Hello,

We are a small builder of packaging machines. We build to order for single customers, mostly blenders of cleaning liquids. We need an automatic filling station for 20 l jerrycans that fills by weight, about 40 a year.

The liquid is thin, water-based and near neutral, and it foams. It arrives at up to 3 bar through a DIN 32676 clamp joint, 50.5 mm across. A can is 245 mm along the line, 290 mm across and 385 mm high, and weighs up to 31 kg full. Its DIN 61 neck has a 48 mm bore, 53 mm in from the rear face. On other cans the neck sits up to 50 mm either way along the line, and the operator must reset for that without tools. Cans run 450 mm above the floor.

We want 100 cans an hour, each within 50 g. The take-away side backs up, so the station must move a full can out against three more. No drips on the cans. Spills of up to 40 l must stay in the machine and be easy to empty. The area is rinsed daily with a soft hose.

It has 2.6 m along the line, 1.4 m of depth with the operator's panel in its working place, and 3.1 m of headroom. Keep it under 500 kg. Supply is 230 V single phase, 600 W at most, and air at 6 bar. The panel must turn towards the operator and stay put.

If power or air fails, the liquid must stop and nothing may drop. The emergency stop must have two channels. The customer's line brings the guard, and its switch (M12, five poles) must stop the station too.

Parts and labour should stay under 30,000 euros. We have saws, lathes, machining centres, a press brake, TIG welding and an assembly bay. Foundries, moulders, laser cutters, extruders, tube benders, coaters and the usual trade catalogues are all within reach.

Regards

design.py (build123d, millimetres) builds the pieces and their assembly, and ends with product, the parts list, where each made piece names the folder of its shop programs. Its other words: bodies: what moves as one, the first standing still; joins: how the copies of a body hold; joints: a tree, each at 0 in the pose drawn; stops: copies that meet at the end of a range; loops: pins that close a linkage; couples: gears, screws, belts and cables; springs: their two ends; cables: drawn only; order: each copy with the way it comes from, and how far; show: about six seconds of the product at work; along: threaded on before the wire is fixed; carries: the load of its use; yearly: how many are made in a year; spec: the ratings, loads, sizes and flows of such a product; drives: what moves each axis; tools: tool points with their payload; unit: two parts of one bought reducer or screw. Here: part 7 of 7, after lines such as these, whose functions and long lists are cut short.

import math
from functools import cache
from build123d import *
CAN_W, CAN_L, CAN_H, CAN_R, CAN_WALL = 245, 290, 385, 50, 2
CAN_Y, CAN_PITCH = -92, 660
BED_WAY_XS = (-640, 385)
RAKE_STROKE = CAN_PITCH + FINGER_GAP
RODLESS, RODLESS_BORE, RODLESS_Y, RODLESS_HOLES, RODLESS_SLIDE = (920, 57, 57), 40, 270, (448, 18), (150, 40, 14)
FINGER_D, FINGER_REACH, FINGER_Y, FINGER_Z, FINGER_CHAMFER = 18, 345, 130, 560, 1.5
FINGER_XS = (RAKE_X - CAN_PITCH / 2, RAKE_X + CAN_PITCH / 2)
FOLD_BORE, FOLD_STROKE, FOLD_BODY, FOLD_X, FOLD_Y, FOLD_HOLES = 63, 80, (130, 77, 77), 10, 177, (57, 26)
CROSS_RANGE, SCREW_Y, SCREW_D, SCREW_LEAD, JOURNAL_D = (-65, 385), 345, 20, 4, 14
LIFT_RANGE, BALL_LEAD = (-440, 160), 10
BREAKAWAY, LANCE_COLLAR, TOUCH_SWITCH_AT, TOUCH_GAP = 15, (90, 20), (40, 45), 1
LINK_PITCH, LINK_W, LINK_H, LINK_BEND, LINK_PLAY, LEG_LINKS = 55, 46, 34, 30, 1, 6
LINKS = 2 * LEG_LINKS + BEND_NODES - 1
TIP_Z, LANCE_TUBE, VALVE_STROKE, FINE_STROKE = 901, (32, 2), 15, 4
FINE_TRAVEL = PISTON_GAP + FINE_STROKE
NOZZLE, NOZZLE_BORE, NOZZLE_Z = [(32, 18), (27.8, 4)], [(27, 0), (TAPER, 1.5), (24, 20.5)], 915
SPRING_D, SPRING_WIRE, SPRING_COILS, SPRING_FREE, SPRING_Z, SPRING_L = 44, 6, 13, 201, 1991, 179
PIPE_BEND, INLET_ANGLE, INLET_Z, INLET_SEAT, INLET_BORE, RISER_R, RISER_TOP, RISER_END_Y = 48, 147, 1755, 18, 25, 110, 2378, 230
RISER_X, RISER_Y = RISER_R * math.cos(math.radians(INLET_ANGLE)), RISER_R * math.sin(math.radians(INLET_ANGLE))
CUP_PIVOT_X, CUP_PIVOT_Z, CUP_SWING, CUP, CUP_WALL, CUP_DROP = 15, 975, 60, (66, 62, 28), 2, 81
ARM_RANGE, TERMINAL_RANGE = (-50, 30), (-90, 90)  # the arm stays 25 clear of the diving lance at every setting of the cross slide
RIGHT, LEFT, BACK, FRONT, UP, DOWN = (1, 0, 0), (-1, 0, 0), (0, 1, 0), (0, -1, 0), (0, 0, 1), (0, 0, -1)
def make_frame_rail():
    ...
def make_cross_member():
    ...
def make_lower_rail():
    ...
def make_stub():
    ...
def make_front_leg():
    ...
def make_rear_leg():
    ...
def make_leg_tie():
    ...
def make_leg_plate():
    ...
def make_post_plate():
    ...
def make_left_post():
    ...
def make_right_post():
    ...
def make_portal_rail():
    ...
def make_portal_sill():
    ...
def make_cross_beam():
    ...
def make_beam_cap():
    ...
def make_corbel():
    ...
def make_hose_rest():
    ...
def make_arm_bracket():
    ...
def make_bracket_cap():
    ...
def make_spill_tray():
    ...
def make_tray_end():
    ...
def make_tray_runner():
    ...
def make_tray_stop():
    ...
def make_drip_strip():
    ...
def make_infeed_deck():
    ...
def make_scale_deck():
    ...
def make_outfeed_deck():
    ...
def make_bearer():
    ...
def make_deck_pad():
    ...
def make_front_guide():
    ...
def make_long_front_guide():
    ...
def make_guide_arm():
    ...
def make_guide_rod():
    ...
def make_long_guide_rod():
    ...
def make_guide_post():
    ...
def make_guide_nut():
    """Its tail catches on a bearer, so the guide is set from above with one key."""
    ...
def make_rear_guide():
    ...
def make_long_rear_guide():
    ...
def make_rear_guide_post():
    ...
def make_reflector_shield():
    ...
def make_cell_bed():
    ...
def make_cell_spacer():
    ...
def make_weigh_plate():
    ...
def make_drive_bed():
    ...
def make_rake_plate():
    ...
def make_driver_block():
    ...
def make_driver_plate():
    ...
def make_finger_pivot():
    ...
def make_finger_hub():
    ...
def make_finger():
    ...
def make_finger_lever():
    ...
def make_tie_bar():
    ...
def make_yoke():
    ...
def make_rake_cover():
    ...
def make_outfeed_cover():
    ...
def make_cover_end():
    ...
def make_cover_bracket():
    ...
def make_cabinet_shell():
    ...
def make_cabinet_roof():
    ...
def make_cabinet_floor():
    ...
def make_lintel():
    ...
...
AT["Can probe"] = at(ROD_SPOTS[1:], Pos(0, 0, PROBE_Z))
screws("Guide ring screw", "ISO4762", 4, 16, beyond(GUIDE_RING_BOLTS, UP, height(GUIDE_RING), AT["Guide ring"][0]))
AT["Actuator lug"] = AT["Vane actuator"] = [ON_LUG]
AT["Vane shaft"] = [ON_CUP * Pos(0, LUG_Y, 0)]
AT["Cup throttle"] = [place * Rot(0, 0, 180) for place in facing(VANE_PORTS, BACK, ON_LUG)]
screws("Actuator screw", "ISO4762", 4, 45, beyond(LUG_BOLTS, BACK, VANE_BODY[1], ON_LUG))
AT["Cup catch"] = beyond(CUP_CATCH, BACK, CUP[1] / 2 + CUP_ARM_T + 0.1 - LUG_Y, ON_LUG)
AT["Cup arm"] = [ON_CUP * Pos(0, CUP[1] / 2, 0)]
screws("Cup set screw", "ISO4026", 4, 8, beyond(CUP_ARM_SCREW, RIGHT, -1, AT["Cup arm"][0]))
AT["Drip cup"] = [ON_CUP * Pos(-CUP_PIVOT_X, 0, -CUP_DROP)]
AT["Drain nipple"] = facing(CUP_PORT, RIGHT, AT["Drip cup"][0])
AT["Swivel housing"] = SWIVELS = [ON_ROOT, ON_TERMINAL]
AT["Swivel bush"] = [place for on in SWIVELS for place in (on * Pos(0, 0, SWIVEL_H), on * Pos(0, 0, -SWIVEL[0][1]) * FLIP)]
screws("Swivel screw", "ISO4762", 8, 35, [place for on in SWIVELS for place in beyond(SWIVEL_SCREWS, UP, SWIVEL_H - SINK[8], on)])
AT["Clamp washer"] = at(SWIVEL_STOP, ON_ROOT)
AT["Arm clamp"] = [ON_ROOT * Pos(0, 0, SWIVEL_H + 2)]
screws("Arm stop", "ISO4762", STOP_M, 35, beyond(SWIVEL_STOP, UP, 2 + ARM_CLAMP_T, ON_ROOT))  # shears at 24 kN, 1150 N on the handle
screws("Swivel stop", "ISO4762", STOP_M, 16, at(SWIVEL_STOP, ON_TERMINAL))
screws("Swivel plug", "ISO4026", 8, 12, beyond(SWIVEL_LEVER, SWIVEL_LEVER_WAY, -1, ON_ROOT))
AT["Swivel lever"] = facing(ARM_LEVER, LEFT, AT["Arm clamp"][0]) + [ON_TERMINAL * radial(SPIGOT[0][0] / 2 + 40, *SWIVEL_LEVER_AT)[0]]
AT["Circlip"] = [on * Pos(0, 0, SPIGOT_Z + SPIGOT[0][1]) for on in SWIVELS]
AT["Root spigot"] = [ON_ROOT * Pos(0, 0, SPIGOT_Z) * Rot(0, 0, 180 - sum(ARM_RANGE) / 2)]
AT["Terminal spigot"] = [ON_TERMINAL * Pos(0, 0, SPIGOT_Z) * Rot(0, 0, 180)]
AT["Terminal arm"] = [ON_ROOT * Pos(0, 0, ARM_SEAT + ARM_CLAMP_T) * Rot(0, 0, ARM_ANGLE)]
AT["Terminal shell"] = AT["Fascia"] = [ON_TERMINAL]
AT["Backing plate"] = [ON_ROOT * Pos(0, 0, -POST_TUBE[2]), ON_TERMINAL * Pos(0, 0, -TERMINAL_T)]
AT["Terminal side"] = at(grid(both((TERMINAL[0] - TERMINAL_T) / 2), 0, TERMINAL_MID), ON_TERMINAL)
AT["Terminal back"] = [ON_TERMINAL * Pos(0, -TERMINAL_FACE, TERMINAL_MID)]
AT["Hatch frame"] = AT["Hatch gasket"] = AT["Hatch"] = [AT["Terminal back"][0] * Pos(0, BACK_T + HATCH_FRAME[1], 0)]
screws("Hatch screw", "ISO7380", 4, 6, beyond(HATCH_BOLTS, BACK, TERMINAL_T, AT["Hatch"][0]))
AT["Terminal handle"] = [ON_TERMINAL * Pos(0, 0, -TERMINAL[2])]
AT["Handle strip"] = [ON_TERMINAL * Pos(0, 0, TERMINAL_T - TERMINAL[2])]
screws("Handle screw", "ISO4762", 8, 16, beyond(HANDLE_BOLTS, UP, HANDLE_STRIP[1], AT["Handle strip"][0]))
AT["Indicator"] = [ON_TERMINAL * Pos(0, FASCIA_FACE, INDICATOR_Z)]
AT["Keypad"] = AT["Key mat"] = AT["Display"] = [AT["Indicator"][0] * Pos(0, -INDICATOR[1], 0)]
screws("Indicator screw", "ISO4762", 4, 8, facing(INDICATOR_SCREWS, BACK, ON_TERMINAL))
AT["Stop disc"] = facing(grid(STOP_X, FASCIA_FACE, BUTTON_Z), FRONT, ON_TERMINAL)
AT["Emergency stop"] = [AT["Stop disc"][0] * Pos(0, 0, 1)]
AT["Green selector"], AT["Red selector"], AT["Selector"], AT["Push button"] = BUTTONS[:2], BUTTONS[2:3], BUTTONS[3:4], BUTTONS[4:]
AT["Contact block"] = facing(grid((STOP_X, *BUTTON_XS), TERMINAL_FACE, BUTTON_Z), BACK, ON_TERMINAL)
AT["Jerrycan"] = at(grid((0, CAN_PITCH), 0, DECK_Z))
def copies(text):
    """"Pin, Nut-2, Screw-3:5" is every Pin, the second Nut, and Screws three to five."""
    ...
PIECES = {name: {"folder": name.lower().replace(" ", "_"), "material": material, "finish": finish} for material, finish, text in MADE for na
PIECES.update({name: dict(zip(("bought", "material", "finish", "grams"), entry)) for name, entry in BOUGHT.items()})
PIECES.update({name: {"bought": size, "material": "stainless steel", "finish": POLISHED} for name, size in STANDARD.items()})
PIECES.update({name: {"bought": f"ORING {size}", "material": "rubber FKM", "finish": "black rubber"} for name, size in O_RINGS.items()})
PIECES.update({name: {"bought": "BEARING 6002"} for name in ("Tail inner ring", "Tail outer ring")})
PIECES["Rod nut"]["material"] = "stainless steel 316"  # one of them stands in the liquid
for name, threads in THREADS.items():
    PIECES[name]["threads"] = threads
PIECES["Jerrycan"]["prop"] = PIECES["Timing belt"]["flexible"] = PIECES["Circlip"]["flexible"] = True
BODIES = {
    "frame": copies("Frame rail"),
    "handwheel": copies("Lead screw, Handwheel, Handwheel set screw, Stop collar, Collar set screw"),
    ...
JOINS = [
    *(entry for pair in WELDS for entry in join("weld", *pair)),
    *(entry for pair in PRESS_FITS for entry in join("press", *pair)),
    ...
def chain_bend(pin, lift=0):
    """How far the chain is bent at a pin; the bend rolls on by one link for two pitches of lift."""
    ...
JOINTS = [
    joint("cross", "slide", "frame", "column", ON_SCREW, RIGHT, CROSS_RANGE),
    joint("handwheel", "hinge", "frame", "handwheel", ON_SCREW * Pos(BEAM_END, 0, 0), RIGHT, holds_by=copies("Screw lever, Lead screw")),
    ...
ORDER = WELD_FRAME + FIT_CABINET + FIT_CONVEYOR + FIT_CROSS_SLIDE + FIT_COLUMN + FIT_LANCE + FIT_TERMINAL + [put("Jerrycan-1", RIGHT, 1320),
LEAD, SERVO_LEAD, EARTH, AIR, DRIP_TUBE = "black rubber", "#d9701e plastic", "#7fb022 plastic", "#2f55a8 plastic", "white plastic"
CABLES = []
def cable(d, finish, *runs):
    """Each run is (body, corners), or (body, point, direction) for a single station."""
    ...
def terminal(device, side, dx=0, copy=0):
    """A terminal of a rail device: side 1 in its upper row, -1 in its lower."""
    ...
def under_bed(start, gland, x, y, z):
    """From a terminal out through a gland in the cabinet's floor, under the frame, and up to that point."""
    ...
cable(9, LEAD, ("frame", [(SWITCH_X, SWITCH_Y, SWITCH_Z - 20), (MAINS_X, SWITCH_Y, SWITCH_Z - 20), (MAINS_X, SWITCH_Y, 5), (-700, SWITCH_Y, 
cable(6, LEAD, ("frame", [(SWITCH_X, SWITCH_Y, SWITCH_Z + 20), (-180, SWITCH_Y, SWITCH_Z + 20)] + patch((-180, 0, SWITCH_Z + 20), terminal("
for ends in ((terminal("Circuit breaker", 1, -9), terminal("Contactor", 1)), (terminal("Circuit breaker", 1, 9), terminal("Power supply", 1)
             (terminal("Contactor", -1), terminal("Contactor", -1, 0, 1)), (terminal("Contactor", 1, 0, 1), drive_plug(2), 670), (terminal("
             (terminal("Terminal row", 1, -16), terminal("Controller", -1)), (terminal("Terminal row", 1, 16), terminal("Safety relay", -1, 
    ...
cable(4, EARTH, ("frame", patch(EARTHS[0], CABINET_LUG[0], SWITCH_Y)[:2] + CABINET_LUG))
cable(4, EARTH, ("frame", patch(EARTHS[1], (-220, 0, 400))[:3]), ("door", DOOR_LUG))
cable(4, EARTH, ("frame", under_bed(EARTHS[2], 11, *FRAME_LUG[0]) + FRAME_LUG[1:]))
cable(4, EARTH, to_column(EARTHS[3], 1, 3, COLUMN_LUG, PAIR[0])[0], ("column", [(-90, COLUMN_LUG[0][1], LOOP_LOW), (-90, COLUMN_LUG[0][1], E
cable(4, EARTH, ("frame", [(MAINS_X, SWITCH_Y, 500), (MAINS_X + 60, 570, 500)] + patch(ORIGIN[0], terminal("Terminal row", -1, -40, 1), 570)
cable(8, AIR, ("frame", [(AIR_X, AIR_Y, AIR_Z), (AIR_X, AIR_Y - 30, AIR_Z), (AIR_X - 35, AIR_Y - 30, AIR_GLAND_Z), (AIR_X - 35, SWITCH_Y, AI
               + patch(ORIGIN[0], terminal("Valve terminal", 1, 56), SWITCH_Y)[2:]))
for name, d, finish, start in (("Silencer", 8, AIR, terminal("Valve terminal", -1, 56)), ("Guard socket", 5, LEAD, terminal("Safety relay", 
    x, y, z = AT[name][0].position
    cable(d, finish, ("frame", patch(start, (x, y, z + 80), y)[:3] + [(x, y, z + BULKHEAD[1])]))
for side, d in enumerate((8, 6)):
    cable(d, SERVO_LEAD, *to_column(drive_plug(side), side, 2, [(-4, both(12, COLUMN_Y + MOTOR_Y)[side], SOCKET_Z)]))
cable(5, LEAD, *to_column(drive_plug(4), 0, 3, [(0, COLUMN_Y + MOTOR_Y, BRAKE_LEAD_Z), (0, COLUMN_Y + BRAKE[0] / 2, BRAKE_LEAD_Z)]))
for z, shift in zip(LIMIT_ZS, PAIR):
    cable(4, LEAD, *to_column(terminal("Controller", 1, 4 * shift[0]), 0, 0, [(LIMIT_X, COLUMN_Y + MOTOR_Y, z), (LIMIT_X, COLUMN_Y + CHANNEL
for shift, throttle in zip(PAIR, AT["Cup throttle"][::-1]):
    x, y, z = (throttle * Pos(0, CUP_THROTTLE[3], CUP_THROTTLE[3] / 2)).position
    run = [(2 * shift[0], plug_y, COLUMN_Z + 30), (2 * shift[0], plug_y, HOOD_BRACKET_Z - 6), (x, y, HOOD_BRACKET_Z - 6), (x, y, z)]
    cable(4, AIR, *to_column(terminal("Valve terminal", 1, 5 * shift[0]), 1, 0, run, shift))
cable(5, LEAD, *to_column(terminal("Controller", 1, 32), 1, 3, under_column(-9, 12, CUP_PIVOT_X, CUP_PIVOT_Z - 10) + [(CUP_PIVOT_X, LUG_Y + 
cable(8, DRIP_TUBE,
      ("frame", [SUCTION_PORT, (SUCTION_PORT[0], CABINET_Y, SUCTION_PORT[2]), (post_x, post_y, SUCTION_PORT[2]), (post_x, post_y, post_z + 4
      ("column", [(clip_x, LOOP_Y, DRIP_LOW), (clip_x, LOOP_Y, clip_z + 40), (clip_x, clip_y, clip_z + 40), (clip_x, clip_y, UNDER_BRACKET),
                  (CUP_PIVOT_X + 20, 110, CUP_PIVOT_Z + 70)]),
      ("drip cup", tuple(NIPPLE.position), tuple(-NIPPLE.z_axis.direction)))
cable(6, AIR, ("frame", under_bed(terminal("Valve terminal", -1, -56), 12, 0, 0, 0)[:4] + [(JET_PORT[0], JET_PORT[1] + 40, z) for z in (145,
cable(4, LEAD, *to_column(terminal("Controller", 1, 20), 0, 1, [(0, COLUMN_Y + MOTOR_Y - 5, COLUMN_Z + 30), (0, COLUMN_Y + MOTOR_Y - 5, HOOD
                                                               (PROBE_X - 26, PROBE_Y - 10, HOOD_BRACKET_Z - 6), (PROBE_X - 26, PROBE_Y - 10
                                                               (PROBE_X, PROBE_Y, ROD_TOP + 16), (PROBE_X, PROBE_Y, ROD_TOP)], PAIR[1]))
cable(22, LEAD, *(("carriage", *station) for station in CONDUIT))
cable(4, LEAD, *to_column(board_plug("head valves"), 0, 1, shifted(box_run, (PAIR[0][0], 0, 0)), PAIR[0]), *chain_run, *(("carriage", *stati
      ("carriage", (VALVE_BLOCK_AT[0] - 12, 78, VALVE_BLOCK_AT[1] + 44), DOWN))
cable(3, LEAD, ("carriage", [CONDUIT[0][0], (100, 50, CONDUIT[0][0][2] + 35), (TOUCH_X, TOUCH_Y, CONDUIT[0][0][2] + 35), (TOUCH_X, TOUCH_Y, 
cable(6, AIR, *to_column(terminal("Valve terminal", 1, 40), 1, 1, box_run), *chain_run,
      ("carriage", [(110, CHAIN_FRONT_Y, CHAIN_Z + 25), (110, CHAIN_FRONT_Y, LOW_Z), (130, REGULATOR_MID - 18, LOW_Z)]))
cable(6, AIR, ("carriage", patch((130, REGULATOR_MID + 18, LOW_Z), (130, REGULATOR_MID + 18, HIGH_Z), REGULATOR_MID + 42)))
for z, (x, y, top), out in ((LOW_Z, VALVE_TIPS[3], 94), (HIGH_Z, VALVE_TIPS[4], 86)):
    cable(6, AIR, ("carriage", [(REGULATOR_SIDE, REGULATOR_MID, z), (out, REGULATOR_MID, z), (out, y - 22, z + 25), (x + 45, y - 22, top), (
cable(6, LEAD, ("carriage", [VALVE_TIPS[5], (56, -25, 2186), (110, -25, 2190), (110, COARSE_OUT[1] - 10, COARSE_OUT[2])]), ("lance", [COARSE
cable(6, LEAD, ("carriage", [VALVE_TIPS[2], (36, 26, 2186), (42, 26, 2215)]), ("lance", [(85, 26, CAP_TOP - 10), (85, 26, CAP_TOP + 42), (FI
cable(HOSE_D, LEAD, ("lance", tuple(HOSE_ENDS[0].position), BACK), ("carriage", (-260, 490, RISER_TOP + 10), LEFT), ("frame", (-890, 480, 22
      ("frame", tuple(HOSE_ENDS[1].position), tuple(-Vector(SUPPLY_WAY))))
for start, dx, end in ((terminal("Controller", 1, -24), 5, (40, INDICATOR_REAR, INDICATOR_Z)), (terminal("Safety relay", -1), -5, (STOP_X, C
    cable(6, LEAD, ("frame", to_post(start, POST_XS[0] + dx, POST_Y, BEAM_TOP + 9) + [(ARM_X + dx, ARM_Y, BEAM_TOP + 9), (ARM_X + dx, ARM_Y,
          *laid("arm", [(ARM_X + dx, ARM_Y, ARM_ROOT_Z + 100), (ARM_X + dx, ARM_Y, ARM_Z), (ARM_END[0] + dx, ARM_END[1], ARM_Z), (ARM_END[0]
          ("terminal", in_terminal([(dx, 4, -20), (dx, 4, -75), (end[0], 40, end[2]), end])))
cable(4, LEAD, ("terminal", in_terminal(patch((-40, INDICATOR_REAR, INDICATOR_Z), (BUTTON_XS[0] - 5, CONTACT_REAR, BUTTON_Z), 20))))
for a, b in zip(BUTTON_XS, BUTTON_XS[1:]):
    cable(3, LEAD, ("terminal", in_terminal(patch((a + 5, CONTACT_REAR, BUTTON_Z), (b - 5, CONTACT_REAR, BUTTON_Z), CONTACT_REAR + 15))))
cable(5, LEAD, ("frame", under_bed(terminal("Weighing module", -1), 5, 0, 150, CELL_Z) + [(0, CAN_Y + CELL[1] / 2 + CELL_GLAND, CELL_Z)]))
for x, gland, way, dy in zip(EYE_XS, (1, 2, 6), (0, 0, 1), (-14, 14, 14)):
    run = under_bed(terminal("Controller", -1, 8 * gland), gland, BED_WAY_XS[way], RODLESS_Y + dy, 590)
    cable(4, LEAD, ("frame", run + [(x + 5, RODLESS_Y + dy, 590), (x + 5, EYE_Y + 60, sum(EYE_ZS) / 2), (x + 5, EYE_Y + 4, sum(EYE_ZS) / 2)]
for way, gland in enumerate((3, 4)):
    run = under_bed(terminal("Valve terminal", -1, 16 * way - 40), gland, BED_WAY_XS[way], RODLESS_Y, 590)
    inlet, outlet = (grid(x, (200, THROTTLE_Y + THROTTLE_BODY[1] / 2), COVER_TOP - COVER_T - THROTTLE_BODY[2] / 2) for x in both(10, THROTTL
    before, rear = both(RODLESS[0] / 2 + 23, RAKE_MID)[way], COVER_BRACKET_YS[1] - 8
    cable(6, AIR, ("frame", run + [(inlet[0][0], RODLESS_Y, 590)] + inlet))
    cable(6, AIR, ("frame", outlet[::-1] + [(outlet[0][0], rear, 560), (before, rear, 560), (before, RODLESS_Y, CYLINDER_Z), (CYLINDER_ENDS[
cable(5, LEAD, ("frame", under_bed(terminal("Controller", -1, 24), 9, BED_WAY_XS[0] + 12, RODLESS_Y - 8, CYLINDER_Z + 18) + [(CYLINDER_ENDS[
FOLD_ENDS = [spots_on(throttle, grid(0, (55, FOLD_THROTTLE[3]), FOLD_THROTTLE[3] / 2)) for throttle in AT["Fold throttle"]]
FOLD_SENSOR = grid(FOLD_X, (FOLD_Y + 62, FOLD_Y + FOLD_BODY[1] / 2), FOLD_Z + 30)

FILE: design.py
for d, finish, start, gland, dy, end in ((6, AIR, terminal("Valve terminal", -1, 8), 7, -6, FOLD_ENDS[1]), (5, LEAD, terminal("Controller", -1, 32), 10, 0, FOLD_SENSOR),
                                         (6, AIR, terminal("Valve terminal", -1, 24), 8, 6, FOLD_ENDS[0])):
    run = under_bed(start, gland, BED_WAY_XS[1] - 12, RODLESS_Y + dy, 579 + dy)
    cable(d, finish, ("frame", run + [(BED_WAY_XS[1] - 50, RODLESS_Y + dy, 579 + dy)]), ("rake", [(FOLD_X - 90, end[0][1] + 6 + dy, 569 + dy), *end]))


LEVELS = range(0, LIFT_RANGE[0] - 1, -2 * LINK_PITCH)


def lift_to(z, seconds):
    """A move of the lift, with the chain rolling after it."""
    return {"move": {"lift": z, **{f"chain {k + 1}": chain_bend(k, z) - chain_bend(k) for k in range(1, LINKS - 1)}}, "seconds": seconds, "steady": True}


def placed(name, piece):
    return [place * piece for place in AT[name]]


if __name__ == "__main__":
    assembly = Compound(children=[
        *placed("Frame rail", make_frame_rail()),  # Frame rail
        *placed("Cross member", make_cross_member()),  # Cross member
        *placed("Lower rail", make_lower_rail()),  # Lower rail
        *placed("Stub", make_stub()),  # Stub
        *placed("Front leg", make_front_leg()),  # Front leg
        *placed("Rear leg", make_rear_leg()),  # Rear leg
        *placed("Leg tie", make_leg_tie()),  # Leg tie
        *placed("Leg plate", make_leg_plate()),  # Leg plate
        *placed("Post plate", make_post_plate()),  # Post plate
        *placed("Levelling foot", make_levelling_foot()),  # Levelling foot
        *placed("Foot nut", make_foot_nut()),  # Foot nut
        *placed("Left post", make_left_post()),  # Left post
        *placed("Right post", make_right_post()),  # Right post
        *placed("Portal rail", make_portal_rail()),  # Portal rail
        *placed("Portal sill", make_portal_sill()),  # Portal sill
        *placed("Cross beam", make_cross_beam()),  # Cross beam
        *placed("Beam cap", make_beam_cap()),  # Beam cap
        *placed("Corbel", make_corbel()),  # Corbel
        *placed("Hose rest", make_hose_rest()),  # Hose rest
        *placed("Rest grip", make_rest_grip()),  # Rest grip
        *placed("Arm bracket", make_arm_bracket()),  # Arm bracket
        *placed("Bracket cap", make_bracket_cap()),  # Bracket cap
        *placed("Spill tray", make_spill_tray()),  # Spill tray
        *placed("Tray end", make_tray_end()),  # Tray end
        *placed("Tray runner", make_tray_runner()),  # Tray runner
        *placed("Tray stop", make_tray_stop()),  # Tray stop
        *placed("Drain socket", make_drain_socket()),  # Drain socket
        *placed("Drain cock", make_drain_cock()),  # Drain cock
        *placed("Drip strip", make_drip_strip()),  # Drip strip
        *placed("Infeed deck", make_infeed_deck()),  # Infeed deck
        *placed("Scale deck", make_scale_deck()),  # Scale deck
        *placed("Outfeed deck", make_outfeed_deck()),  # Outfeed deck
        *placed("Bearer", make_bearer()),  # Bearer
        *placed("Deck pad", make_deck_pad()),  # Deck pad
        *placed("Deck screw", cap_screw(*SCREWS["Deck screw"][1:])),  # Deck screw
        *placed("Front guide", make_front_guide()),  # Front guide
        *placed("Long front guide", make_long_front_guide()),  # Long front guide
        *placed("Guide arm", make_guide_arm()),  # Guide arm
        *placed("Guide rod", make_guide_rod()),  # Guide rod
        *placed("Long guide rod", make_long_guide_rod()),  # Long guide rod
        *placed("Guide post", make_guide_post()),  # Guide post
        *placed("Guide nut", make_guide_nut()),  # Guide nut
        *placed("Guide screw", cap_screw(*SCREWS["Guide screw"][1:])),  # Guide screw
        *placed("Rear guide", make_rear_guide()),  # Rear guide
        *placed("Long rear guide", make_long_rear_guide()),  # Long rear guide
        *placed("Rear guide post", make_rear_guide_post()),  # Rear guide post
        *placed("Reflector shield", make_reflector_shield()),  # Reflector shield
        *placed("Reflector", make_reflector()),  # Reflector
        *placed("Cell bed", make_cell_bed()),  # Cell bed
        *placed("Cell spacer", make_cell_spacer()),  # Cell spacer
        *placed("Load cell", make_load_cell()),  # Load cell
        *placed("Weigh plate", make_weigh_plate()),  # Weigh plate
        *placed("Cell foot screw", cap_screw(*SCREWS["Cell foot screw"][1:])),  # Cell foot screw
        *placed("Cell top screw", cap_screw(*SCREWS["Cell top screw"][1:])),  # Cell top screw
        *placed("Scale deck screw", cap_screw(*SCREWS["Scale deck screw"][1:])),  # Scale deck screw
        *placed("Overload stop", hexagon_screw(*SCREWS["Overload stop"][1:])),  # Overload stop
        *placed("Stop nut", make_stop_nut()),  # Stop nut
        *placed("Drive bed", make_drive_bed()),  # Drive bed
        *placed("Bed screw", cap_screw(*SCREWS["Bed screw"][1:])),  # Bed screw
        *placed("Rake rail", make_rake_rail()),  # Rake rail
        *placed("Rake rail screw", cap_screw(*SCREWS["Rake rail screw"][1:])),  # Rake rail screw
        *placed("Rake runner", make_rake_runner()),  # Rake runner
        *placed("Rodless cylinder", make_rodless_cylinder()),  # Rodless cylinder
        *placed("Rodless piston", make_rodless_piston()),  # Rodless piston
        *placed("Rodless cylinder screw", cap_screw(*SCREWS["Rodless cylinder screw"][1:])),  # Rodless cylinder screw
        *placed("Rake plate", make_rake_plate()),  # Rake plate
        *placed("Runner washer", make_runner_washer()),  # Runner washer
        *placed("Rake runner screw", cap_screw(*SCREWS["Rake runner screw"][1:])),  # Rake runner screw
        *placed("Driver block", make_driver_block()),  # Driver block
        *placed("Driver plate", make_driver_plate()),  # Driver plate
        *placed("Driver block screw", cap_screw(*SCREWS["Driver block screw"][1:])),  # Driver block screw
        *placed("Driver screw", cap_screw(*SCREWS["Driver screw"][1:])),  # Driver screw
        *placed("Finger pivot", make_finger_pivot()),  # Finger pivot
        *placed("Pivot nut", make_pivot_nut()),  # Pivot nut
        *placed("Finger hub", make_finger_hub()),  # Finger hub
        *placed("Hub bush", make_hub_bush()),  # Hub bush
        *placed("Hub washer", make_hub_washer()),  # Hub washer
        *placed("Hub screw", cap_screw(*SCREWS["Hub screw"][1:])),  # Hub screw
        *placed("Finger", make_finger()),  # Finger
        *placed("Finger lever", make_finger_lever()),  # Finger lever
        *placed("Lever pin", make_lever_pin()),  # Lever pin
        *placed("Pin spacer", make_pin_spacer()),  # Pin spacer
        *placed("Tie bar", make_tie_bar()),  # Tie bar
        *placed("Yoke", make_yoke()),  # Yoke
        *placed("Fold cylinder", make_fold_cylinder()),  # Fold cylinder
        *placed("Fold rod", make_fold_rod()),  # Fold rod
        *placed("Fold throttle", make_fold_throttle()),  # Fold throttle
        *placed("Fold cylinder screw", cap_screw(*SCREWS["Fold cylinder screw"][1:])),  # Fold cylinder screw
        *placed("Cover bracket", make_cover_bracket()),  # Cover bracket
        *placed("Cover bracket screw", cap_screw(*SCREWS["Cover bracket screw"][1:])),  # Cover bracket screw
        *placed("Photo eye", make_photo_eye()),  # Photo eye
        *placed("Photo eye screw", cap_screw(*SCREWS["Photo eye screw"][1:])),  # Photo eye screw
        *placed("Rake cover", make_rake_cover()),  # Rake cover
        *placed("Outfeed cover", make_outfeed_cover()),  # Outfeed cover
        *placed("Cover end", make_cover_end()),  # Cover end
        *placed("Cover screw", button_screw(*SCREWS["Cover screw"][1:])),  # Cover screw
        *placed("Throttle", make_throttle()),  # Throttle
        *placed("Throttle nut", make_throttle_nut()),  # Throttle nut
        *placed("Bed grommet", make_bed_grommet()),  # Bed grommet
        *placed("Cabinet shell", make_cabinet_shell()),  # Cabinet shell
        *placed("Cabinet roof", make_cabinet_roof()),  # Cabinet roof
        *placed("Cabinet floor", make_cabinet_floor()),  # Cabinet floor
        *placed("Lintel", make_lintel()),  # Lintel
        *placed("Cabinet screw", cap_screw(*SCREWS["Cabinet screw"][1:])),  # Cabinet screw
        *placed("Door", make_door()),  # Door
        *placed("Door stiffener", make_door_stiffener()),  # Door stiffener
        *placed("Door gasket", make_door_gasket()),  # Door gasket
        *placed("Hinge pin half", make_hinge_pin_half()),  # Hinge pin half
        *placed("Hinge eye half", make_hinge_eye_half()),  # Hinge eye half
        *placed("Lock body", make_lock_body()),  # Lock body
        *placed("Lock insert", make_lock_insert()),  # Lock insert
        *placed("Lock tongue", make_lock_tongue()),  # Lock tongue
        *placed("Lock screw", button_screw(*SCREWS["Lock screw"][1:])),  # Lock screw
        *placed("Lock nut", make_lock_nut()),  # Lock nut
        *placed("Weld boss", make_weld_boss()),  # Weld boss
        *placed("Earth stud", make_earth_stud()),  # Earth stud
        *placed("Earth washer", make_earth_washer()),  # Earth washer
        *placed("Earth lug", make_earth_lug()),  # Earth lug
        *placed("Earth nut", make_earth_nut()),  # Earth nut
        *placed("Earth screw", cap_screw(*SCREWS["Earth screw"][1:])),  # Earth screw
        *placed("Mounting plate", make_mounting_plate()),  # Mounting plate
        *placed("Panel screw", cap_screw(*SCREWS["Panel screw"][1:])),  # Panel screw
        *placed("Din rail", make_din_rail()),  # Din rail
        *placed("Din rail screw", button_screw(*SCREWS["Din rail screw"][1:])),  # Din rail screw
        *placed("Circuit breaker", make_circuit_breaker()),  # Circuit breaker
        *placed("Contactor", make_contactor()),  # Contactor
        *placed("Power supply", make_power_supply()),  # Power supply
        *placed("Safety relay", make_safety_relay()),  # Safety relay
        *placed("Controller", make_controller()),  # Controller
        *placed("Weighing module", make_weighing_module()),  # Weighing module
        *placed("Valve terminal", make_valve_terminal()),  # Valve terminal
        *placed("Terminal row", make_terminal_row()),  # Terminal row
        *placed("Wiring duct", make_wiring_duct()),  # Wiring duct
        *placed("Duct lid", make_duct_lid()),  # Duct lid
        *placed("Duct screw", button_screw(*SCREWS["Duct screw"][1:])),  # Duct screw
        *placed("Servo drive", make_servo_drive()),  # Servo drive
        *placed("Servo drive screw", cap_screw(*SCREWS["Servo drive screw"][1:])),  # Servo drive screw
        *placed("Output board", make_output_board()),  # Output board
        *placed("Board spacer", make_board_spacer()),  # Board spacer
        *placed("Board screw", cap_screw(*SCREWS["Board screw"][1:])),  # Board screw
        *placed("Main switch", make_main_switch()),  # Main switch
        *placed("Isolator", make_isolator()),  # Isolator
        *placed("Air unit", make_air_unit()),  # Air unit
        *placed("Air unit screw", cap_screw(*SCREWS["Air unit screw"][1:])),  # Air unit screw
        *placed("Drip ejector", make_drip_ejector()),  # Drip ejector
        *placed("Catch pot", make_catch_pot()),  # Catch pot
        *placed("Ejector screw", cap_screw(*SCREWS["Ejector screw"][1:])),  # Ejector screw
        *placed("Guard socket", make_guard_socket()),  # Guard socket
        *placed("Silencer", make_silencer()),  # Silencer
        *placed("Post grommet", make_post_grommet()),  # Post grommet
        *placed("Gland locknut", make_gland_locknut()),  # Gland locknut
        *placed("Double rail", make_double_rail()),  # Double rail
        *placed("Double rail screw", button_screw(*SCREWS["Double rail screw"][1:])),  # Double rail screw
        *placed("End plate", make_end_plate()),  # End plate
        *placed("End plate screw", cap_screw(*SCREWS["End plate screw"][1:])),  # End plate screw
        *placed("Screw bush", make_screw_bush()),  # Screw bush
        *placed("Lead screw", make_lead_screw()),  # Lead screw
        *placed("Lead nut", make_lead_nut()),  # Lead nut
        *placed("Lead nut screw", cap_screw(*SCREWS["Lead nut screw"][1:])),  # Lead nut screw
        *placed("Stop collar", make_stop_collar()),  # Stop collar
        *placed("Collar set screw", set_screw(*SCREWS["Collar set screw"][1:])),  # Collar set screw
        *placed("Clamp block", make_clamp_block()),  # Clamp block
        *placed("Clamp block screw", cap_screw(*SCREWS["Clamp block screw"][1:])),  # Clamp block screw
        *placed("Screw lever", make_screw_lever()),  # Screw lever
        *placed("Position counter", make_position_counter()),  # Position counter
        *placed("Handwheel", make_handwheel()),  # Handwheel
        *placed("Handwheel set screw", set_screw(*SCREWS["Handwheel set screw"][1:])),  # Handwheel set screw
        *placed("Bearing housing", make_bearing_housing()),  # Bearing housing
        *placed("Liner", make_liner()),  # Liner
        *placed("Nut block", make_nut_block()),  # Nut block
        *placed("Slide plate", make_slide_plate()),  # Slide plate
        *placed("Adapter plate", make_adapter_plate()),  # Adapter plate
        *placed("Slide screw", cap_screw(*SCREWS["Slide screw"][1:])),  # Slide screw
        *placed("Dowel", make_dowel()),  # Dowel
        *placed("Adapter screw", cap_screw(*SCREWS["Adapter screw"][1:])),  # Adapter screw
        *placed("Column screw", cap_screw(*SCREWS["Column screw"][1:])),  # Column screw
        *placed("Column body", make_column_body()),  # Column body
        *placed("Column foot", make_column_foot()),  # Column foot
        *placed("Box plug", make_box_plug()),  # Box plug
        *placed("Lift rail", make_lift_rail()),  # Lift rail
        *placed("Lift rail screw", cap_screw(*SCREWS["Lift rail screw"][1:])),  # Lift rail screw
        *placed("Lift runner", make_lift_runner()),  # Lift runner
        *placed("Column foot screw", cap_screw(*SCREWS["Column foot screw"][1:])),  # Column foot screw
        *placed("Foot face screw", button_screw(*SCREWS["Foot face screw"][1:])),  # Foot face screw
        *placed("Bearing head", make_bearing_head()),  # Bearing head
        *placed("Motor head", make_motor_head()),  # Motor head
        *placed("Head lid", make_head_lid()),  # Head lid
        *placed("Head screw", cap_screw(*SCREWS["Head screw"][1:])),  # Head screw
        *placed("Head washer", make_head_washer()),  # Head washer
        *placed("Lid screw", button_screw(*SCREWS["Lid screw"][1:])),  # Lid screw
        *placed("Jack screw", set_screw(*SCREWS["Jack screw"][1:])),  # Jack screw
        *placed("Lift dowel", make_lift_dowel()),  # Lift dowel
        *placed("Plug cover", make_plug_cover()),  # Plug cover
        *placed("Plug cover screw", button_screw(*SCREWS["Plug cover screw"][1:])),  # Plug cover screw
        *placed("Head plate", make_head_plate()),  # Head plate
        *placed("Head plate screw", cap_screw(*SCREWS["Head plate screw"][1:])),  # Head plate screw
        *placed("Thrust inner ring", make_thrust_inner_ring()),  # Thrust inner ring
        *placed("Thrust outer ring", make_thrust_outer_ring()),  # Thrust outer ring
        *placed("Bearing retainer", make_bearing_retainer()),  # Bearing retainer
        *placed("Bearing nut", make_bearing_nut()),  # Bearing nut
        *placed("Retainer screw", cap_screw(*SCREWS["Retainer screw"][1:])),  # Retainer screw
        *placed("Tail block", make_tail_block()),  # Tail block
        *placed("Tail inner ring", make_tail_inner_ring()),  # Tail inner ring
        *placed("Tail outer ring", make_tail_outer_ring()),  # Tail outer ring
        *placed("Tail block screw", cap_screw(*SCREWS["Tail block screw"][1:])),  # Tail block screw
        *placed("Ball screw", make_ball_screw()),  # Ball screw
        *placed("Screw key", make_screw_key()),  # Screw key
        *placed("Motor key", make_motor_key()),  # Motor key
        *placed("Screw brake", make_screw_brake()),  # Screw brake
        *placed("Brake hub", make_brake_hub()),  # Brake hub
        *placed("Brake screw", cap_screw(*SCREWS["Brake screw"][1:])),  # Brake screw
        *placed("Brake set screw", set_screw(*SCREWS["Brake set screw"][1:])),  # Brake set screw
        *placed("Servo motor", make_servo_motor()),  # Servo motor
        *placed("Servo rotor", make_servo_rotor()),  # Servo rotor
        *placed("Motor screw", cap_screw(*SCREWS["Motor screw"][1:])),  # Motor screw
        *placed("Screw pulley", make_screw_pulley()),  # Screw pulley
        *placed("Motor pulley", make_motor_pulley()),  # Motor pulley
        *placed("Pulley set screw", set_screw(*SCREWS["Pulley set screw"][1:])),  # Pulley set screw
        *placed("Timing belt", make_timing_belt()),  # Timing belt
        *placed("Limit switch", make_limit_switch()),  # Limit switch
        *placed("Top buffer", make_top_buffer()),  # Top buffer
        *placed("Shock absorber", make_shock_absorber()),  # Shock absorber
        *placed("Cover block", make_cover_block()),  # Cover block
        *placed("Cover block screw", cap_screw(*SCREWS["Cover block screw"][1:])),  # Cover block screw
        *placed("Column cover", make_column_cover()),  # Column cover
        *placed("Column cover screw", button_screw(*SCREWS["Column cover screw"][1:])),  # Column cover screw
        *placed("Cable gland", make_cable_gland()),  # Cable gland
        *placed("Cable entry", make_cable_entry()),  # Cable entry
        *placed("Entry screw", cap_screw(*SCREWS["Entry screw"][1:])),  # Entry screw
        *placed("Tube clip", make_tube_clip()),  # Tube clip
        *placed("Lift table", make_lift_table()),  # Lift table
        *placed("Table screw", cap_screw(*SCREWS["Table screw"][1:])),  # Table screw
        *placed("Nut housing", make_nut_housing()),  # Nut housing
        *placed("Ball nut", make_ball_nut()),  # Ball nut
        *placed("Nut housing screw", cap_screw(*SCREWS["Nut housing screw"][1:])),  # Nut housing screw
        *placed("Ball nut screw", cap_screw(*SCREWS["Ball nut screw"][1:])),  # Ball nut screw
        *placed("Cheek", make_cheek()),  # Cheek
        *placed("Carriage plate", make_carriage_plate()),  # Carriage plate
        *placed("Carriage screw", cap_screw(*SCREWS["Carriage screw"][1:])),  # Carriage screw
        *placed("Lance holder", make_lance_holder()),  # Lance holder
        *placed("Holder cap", make_holder_cap()),  # Holder cap
        *placed("Holder screw", cap_screw(*SCREWS["Holder screw"][1:])),  # Holder screw
        *placed("Holder cap screw", cap_screw(*SCREWS["Holder cap screw"][1:])),  # Holder cap screw
        *placed("Pipe shelf", make_pipe_shelf()),  # Pipe shelf
        *placed("Shelf screw", cap_screw(*SCREWS["Shelf screw"][1:])),  # Shelf screw
        *placed("Head valves", make_head_valves()),  # Head valves
        *placed("Head valve screw", cap_screw(*SCREWS["Head valve screw"][1:])),  # Head valve screw
        *placed("Valve wing", make_valve_wing()),  # Valve wing
        *placed("Wing screw", cap_screw(*SCREWS["Wing screw"][1:])),  # Wing screw
        *placed("Regulator", make_regulator()),  # Regulator
        *placed("Regulator nut", make_regulator_nut()),  # Regulator nut
        *placed("Chain anchor", make_chain_anchor()),  # Chain anchor
        *placed("Anchor screw", cap_screw(*SCREWS["Anchor screw"][1:])),  # Anchor screw
        *placed("Chain fixed end", make_chain_fixed_end()),  # Chain fixed end
        *placed("Chain link", make_chain_link()),  # Chain link
        *placed("Chain moving end", make_chain_moving_end()),  # Chain moving end
        *placed("Chain screw", button_screw(*SCREWS["Chain screw"][1:])),  # Chain screw
        *placed("Lance tube", make_lance_tube()),  # Lance tube
        *placed("Nozzle", make_nozzle()),  # Nozzle
        *placed("Spool", make_spool()),  # Spool
        *placed("Spool seal", make_spool_seal()),  # Spool seal
        *placed("Spool nose", make_spool_nose()),  # Spool nose
        *placed("Rod guide", make_rod_guide()),  # Rod guide
        *placed("Valve rod", make_valve_rod()),  # Valve rod
        *placed("Rod nut", make_rod_nut()),  # Rod nut
        *placed("Stop tube", make_stop_tube()),  # Stop tube
        *placed("Packing box", make_packing_box()),  # Packing box
        *placed("Box seal", make_box_seal()),  # Box seal
        *placed("Rod packing", make_rod_packing()),  # Rod packing
        *placed("Gland nut", make_gland_nut()),  # Gland nut
        *placed("Rod coupling", make_rod_coupling()),  # Rod coupling
        *placed("Cylinder base", make_cylinder_base()),  # Cylinder base
        *placed("Rod bush", make_rod_bush()),  # Rod bush
        *placed("Cylinder barrel", make_cylinder_barrel()),  # Cylinder barrel
        *placed("Closing spring", make_closing_spring()),  # Closing spring
        *placed("Piston rod", make_piston_rod()),  # Piston rod
        *placed("Piston", make_piston()),  # Piston
        *placed("Fine piston", make_fine_piston()),  # Fine piston
        *placed("Stem seal", make_stem_seal()),  # Stem seal
        *placed("Setting nut", make_setting_nut()),  # Setting nut
        *placed("Cylinder cap", make_cylinder_cap()),  # Cylinder cap
        *placed("Piston seal", make_piston_seal()),  # Piston seal
        *placed("Riser pipe", make_riser_pipe()),  # Riser pipe
        *placed("Hood bracket", make_hood_bracket()),  # Hood bracket
        *placed("Hood sleeve", make_hood_sleeve()),  # Hood sleeve
        *placed("Hood top", make_hood_top()),  # Hood top
        *placed("Guide ring", make_guide_ring()),  # Guide ring
        *placed("Lantern", make_lantern()),  # Lantern
        *placed("Valve body", make_valve_body()),  # Valve body
        *placed("Leak spout", make_leak_spout()),  # Leak spout
        *placed("Spout cap", make_spout_cap()),  # Spout cap
        *placed("Air fitting", make_air_fitting()),  # Air fitting
        *placed("Breather", make_breather()),  # Breather
        *placed("Parking lug", make_parking_lug()),  # Parking lug
        *placed("Pipe hanger", make_pipe_hanger()),  # Pipe hanger
        *placed("Guide pin", make_guide_pin()),  # Guide pin
        *placed("Lance bush", make_lance_bush()),  # Lance bush
        *placed("Lance collar", make_lance_collar()),  # Lance collar
        *placed("Lance set screw", set_screw(*SCREWS["Lance set screw"][1:])),  # Lance set screw
        *placed("Touch switch", make_touch_switch()),  # Touch switch
        *placed("Supply pipe", make_supply_pipe()),  # Supply pipe
        *placed("Pipe saddle", make_pipe_saddle()),  # Pipe saddle
        *placed("Ferrule", make_ferrule()),  # Ferrule
        *placed("Joint gasket", make_joint_gasket()),  # Joint gasket
        *placed("Hose tail", make_hose_tail()),  # Hose tail
        *placed("Clamp half", make_clamp_half()),  # Clamp half
        *placed("Clamp screw", cap_screw(*SCREWS["Clamp screw"][1:])),  # Clamp screw
        *placed("Clamp nut", make_clamp_nut()),  # Clamp nut
        *placed("Hood bracket screw", cap_screw(*SCREWS["Hood bracket screw"][1:])),  # Hood bracket screw
        *placed("Rod boss", make_rod_boss()),  # Rod boss
        *placed("Rod set screw", set_screw(*SCREWS["Rod set screw"][1:])),  # Rod set screw
        *placed("Hood rod", make_hood_rod()),  # Hood rod
        *placed("Can probe", make_can_probe()),  # Can probe
        *placed("Guide ring screw", cap_screw(*SCREWS["Guide ring screw"][1:])),  # Guide ring screw
        *placed("Actuator lug", make_actuator_lug()),  # Actuator lug
        *placed("Vane actuator", make_vane_actuator()),  # Vane actuator
        *placed("Vane shaft", make_vane_shaft()),  # Vane shaft
        *placed("Cup throttle", make_cup_throttle()),  # Cup throttle
        *placed("Actuator screw", cap_screw(*SCREWS["Actuator screw"][1:])),  # Actuator screw
        *placed("Cup catch", make_cup_catch()),  # Cup catch
        *placed("Cup arm", make_cup_arm()),  # Cup arm
        *placed("Cup set screw", set_screw(*SCREWS["Cup set screw"][1:])),  # Cup set screw
        *placed("Drip cup", make_drip_cup()),  # Drip cup
        *placed("Drain nipple", make_drain_nipple()),  # Drain nipple
        *placed("Swivel housing", make_swivel_housing()),  # Swivel housing
        *placed("Swivel bush", make_swivel_bush()),  # Swivel bush
        *placed("Swivel screw", cap_screw(*SCREWS["Swivel screw"][1:])),  # Swivel screw
        *placed("Swivel stop", cap_screw(*SCREWS["Swivel stop"][1:])),  # Swivel stop
        *placed("Clamp washer", make_clamp_washer()),  # Clamp washer
        *placed("Arm clamp", make_arm_clamp()),  # Arm clamp
        *placed("Arm stop", cap_screw(*SCREWS["Arm stop"][1:])),  # Arm stop
        *placed("Swivel plug", set_screw(*SCREWS["Swivel plug"][1:])),  # Swivel plug
        *placed("Swivel lever", make_swivel_lever()),  # Swivel lever
        *placed("Circlip", make_circlip()),  # Circlip
        *placed("Root spigot", make_root_spigot()),  # Root spigot
        *placed("Terminal spigot", make_terminal_spigot()),  # Terminal spigot
        *placed("Terminal arm", make_terminal_arm()),  # Terminal arm
        *placed("Terminal shell", make_terminal_shell()),  # Terminal shell
        *placed("Fascia", make_fascia()),  # Fascia
        *placed("Backing plate", make_backing_plate()),  # Backing plate
        *placed("Terminal side", make_terminal_side()),  # Terminal side
        *placed("Terminal back", make_terminal_back()),  # Terminal back
        *placed("Hatch frame", make_hatch_frame()),  # Hatch frame
        *placed("Hatch gasket", make_hatch_gasket()),  # Hatch gasket
        *placed("Hatch", make_hatch()),  # Hatch
        *placed("Hatch screw", button_screw(*SCREWS["Hatch screw"][1:])),  # Hatch screw
        *placed("Terminal handle", make_terminal_handle()),  # Terminal handle
        *placed("Handle strip", make_handle_strip()),  # Handle strip
        *placed("Handle screw", cap_screw(*SCREWS["Handle screw"][1:])),  # Handle screw
        *placed("Indicator", make_indicator()),  # Indicator
        *placed("Keypad", make_keypad()),  # Keypad
        *placed("Key mat", make_key_mat()),  # Key mat
        *placed("Display", make_display()),  # Display
        *placed("Indicator screw", cap_screw(*SCREWS["Indicator screw"][1:])),  # Indicator screw
        *placed("Stop disc", make_stop_disc()),  # Stop disc
        *placed("Emergency stop", make_emergency_stop()),  # Emergency stop
        *placed("Green selector", make_green_selector()),  # Green selector
        *placed("Red selector", make_red_selector()),  # Red selector
        *placed("Selector", make_selector()),  # Selector
        *placed("Push button", make_push_button()),  # Push button
        *placed("Contact block", make_contact_block()),  # Contact block
        *placed("Jerrycan", make_jerrycan()),  # Jerrycan
    ])

product = {
    "name": "Automatic jerrycan filling station",
    "yearly": 40,
    "pieces": PIECES,
    "bodies": BODIES,
    "joins": JOINS,
    "joints": JOINTS,

    "stops": [
        {"joint": "cross", "at": CROSS_RANGE[0], "between": copies("Nut block, Stop collar")},
        {"joint": "cross", "at": CROSS_RANGE[1], "between": copies("Bearing housing-3, End plate-2")},
        {"joint": "breakaway", "at": 0, "between": copies("Lance collar, Lance bush-1")},
        {"joint": "breakaway", "at": BREAKAWAY, "between": copies("Pipe hanger, Pipe shelf")},
        {"joint": "valve", "at": 0, "between": copies("Spool seal, Nozzle")},
        {"joint": "valve", "at": VALVE_STROKE, "between": copies("Piston, Stop tube")},
        {"joint": "fine flow", "at": FINE_TRAVEL, "between": copies("Setting nut, Cylinder cap")},
        *({"joint": "arm", "at": end, "between": copies("Root spigot, Arm stop")} for end in ARM_RANGE),
        *({"joint": "terminal", "at": end, "between": copies("Terminal spigot, Swivel stop")} for end in TERMINAL_RANGE),
    ],
    "loops": [
        {"type": "slot", "between": ["fold rod", "outfeed finger"], "at": [*LEVER_PINS[1][:2], FOLD_Z], "axis": UP, "along": BACK},
        {"between": ["tie bar", "infeed finger"], "at": LEVER_PINS[0], "axis": UP},
        {"between": [f"link {LINKS}", "carriage"], "at": list(CHAIN_PINS[-1].position), "axis": LEFT},
    ],
    "couples": [
        {"follows": "handwheel", "drive": "cross", "ratio": -360 / SCREW_LEAD, "between": copies("Lead screw, Lead nut"), "unit": True},
        {"follows": "ball screw", "drive": "lift", "ratio": -360 / BALL_LEAD, "between": copies("Ball screw, Ball nut"), "unit": True},
        {"follows": "lift motor", "drive": "ball screw", "between": copies("Motor pulley, Screw pulley"), "belt": "Timing belt-1"},
    ],
    "springs": [{"copy": "Closing spring-1", "from": ["lance", [0, 0, SPRING_Z]], "to": ["valve rod", [0, 0, SPRING_Z + SPRING_L]]}],
    "drives": [
        {"joint": "lift", "by": copies("Servo motor, Servo rotor"), "rated": 700, "peak": 2100, "speed": 300, "brake": True},
        {"joint": "valve", "by": copies("Cylinder barrel, Piston"), "rated": 390, "peak": 490, "speed": 60},  # this and the next: at 6 bar, less the spring
        {"joint": "fine flow", "by": copies("Cylinder barrel, Fine piston"), "rated": 420, "peak": 570, "speed": 60},
        {"joint": "drip cup", "by": copies("Vane actuator, Vane shaft"), "rated": 1, "peak": 1.25, "speed": 120},
        {"joint": "rake", "by": copies("Rodless cylinder, Rodless piston"), "rated": 600, "peak": 750, "speed": 250},
        {"joint": "fold", "by": copies("Fold cylinder, Fold rod"), "rated": 1500, "peak": 1870, "speed": 150},
    ],
    "tools": [{"on": "Nozzle-1", "at": [0, 0, NOZZLE_Z], "payload_kg": 5}],
    "carries": [{"on": ["Scale deck-1"], "newtons": 310}],
    # Rails
    #   230 V, 10 A: mains lead > lockable isolator > circuit breaker > power supply, and > two contactors in series > servo drive.
    #   Earth: mains lead > terminal row, whose rail earths the mounting plate > a stud each on cabinet, door and frame, a screw on the column; the motor through its lead.
    #   24 V, 5 A: power supply > terminal row > controller, weighing module, safety relay, contactor coils, sensors, indicator, the drive's logic and brakes (2.7 A in all).
    #   24 V switched, fused 2 A: safety relay > output board > solenoids (0.3 A in all). The safety relay feeds the dump valve itself.
    #   Air, 6 bar: filter regulator > valve terminal with soft-start dump valve > rake, fold and drip cup, each with two exhaust throttles that set its speed; > ejector;
    #   and through the chain > regulators > head valves. The rake returns at 1.5 bar, with 140 N beyond its seals' drag. The exhaust leaves the cabinet by the silencer.
    # Loads and inputs
    #   Lift motor, 2.8 A, 8.4 A peak: servo drive, 8 mm lead (4 x 0.75 + 2 x 0.5) by post, loop and column. Its encoder: servo drive, 6 mm lead, the same way.
    #   Motor brake, 0.3 A, on the two spare cores of the motor lead, and screw brake, 0.5 A, 5 mm lead: the drive's two-pole brake output, with a varistor.
    #   The drive closes both on any trip, and when the carriage's weight vanishes from its torque (a lost belt).
    #   Coarse and fine flow solenoids: output board J3, 4 mm lead by column, chain and conduit. Rake, fold and drip cup solenoids: output board J4.
    #   Touch switch: the drive's quick-stop input, on three more cores of that lead, which branch off at the chain's end.
    #   Two lift limit switches, can probe: controller inputs, a 4 mm lead each. Load cell: weighing module, 5 mm lead.
    #   End sensors of rake, fold and drip cup: controller inputs, a 5 mm lead each. The lance dives only with the cup aside and a can under it.
    #   Indicator, selectors and push buttons: controller, 6 mm lead (24 V and data) through post, beam and arm.
    #   Emergency stop: safety relay, a 6 mm two-channel lead through the arm. By a two-channel lead the relay takes the drive's torque off, which closes the brakes.
    #   It drops both contactors, whose mirror contacts it reads back, and the switched 24 V: the air is dumped and the spring shuts the filling valve.
    #   The station has no guard of its own. The line's guard encloses lance and rake, and the 300 beyond the infeed end that the folded finger needs;
    #   its switch plugs into the guard socket, in series with the emergency stop. The line feeds one can at a time.
    "cables": CABLES,
    "order": ORDER,
    "show": [
        *(lift_to(z, 0.3) for z in LEVELS[1:]),  # the lance dives
        {"move": {"valve": VALVE_STROKE}, "seconds": 0.3},
        *(lift_to(z, 0.5) for z in LEVELS[-2:0:-1]),  # it rises with the level
        {"move": {"valve": FINE_STROKE, "fine flow": FINE_TRAVEL}, "seconds": 0.3},
        {"move": {"valve": 0, "fine flow": 0}, "seconds": 0.2},
        lift_to(0, 0.4),
        {"move": {"drip cup": CUP_SWING}, "seconds": 0.4},
        {"move": {"rake": RAKE_STROKE - CAN_W, "can": CAN_PITCH - CAN_W}, "seconds": 0.8, "steady": True},
        {"move": {"rake": RAKE_STROKE, "can": CAN_PITCH, "full can": CAN_W}, "seconds": 0.5, "steady": True},
        {"move": {"fold": FOLD_STROKE}, "seconds": 0.5},
        {"move": {"rake": 0, "cross": 300, "arm": -20, "terminal": 30}, "seconds": 1.5},  # set for another container
    ],
    "spec": {
        "grams": 420000,
        "volts": 230,
        "watts": 600,
        "flows": [{"of": "liquid", "bar": 3, "in": [RISER_X, RISER_END_Y, RISER_TOP], "out": [NOZZLE[0][0] / 2 + 1, 0, NOZZLE_Z - 1], "open": {"valve": VALVE_STROKE}, "shut": {"valve": 0}}],
        "loads": [{"in": "Cylinder barrel-1", "bar": 6}, {"in": "Lance tube-1", "bar": 3},
                  {"on": "Finger-2", "newtons": 360, "way": list(LEFT), "at": [FINGER_XS[1], CAN_Y, FINGER_Z]}],  # four cans of 31 kg, speeding up: one from the scale and three on the outfeed deck
    },
}
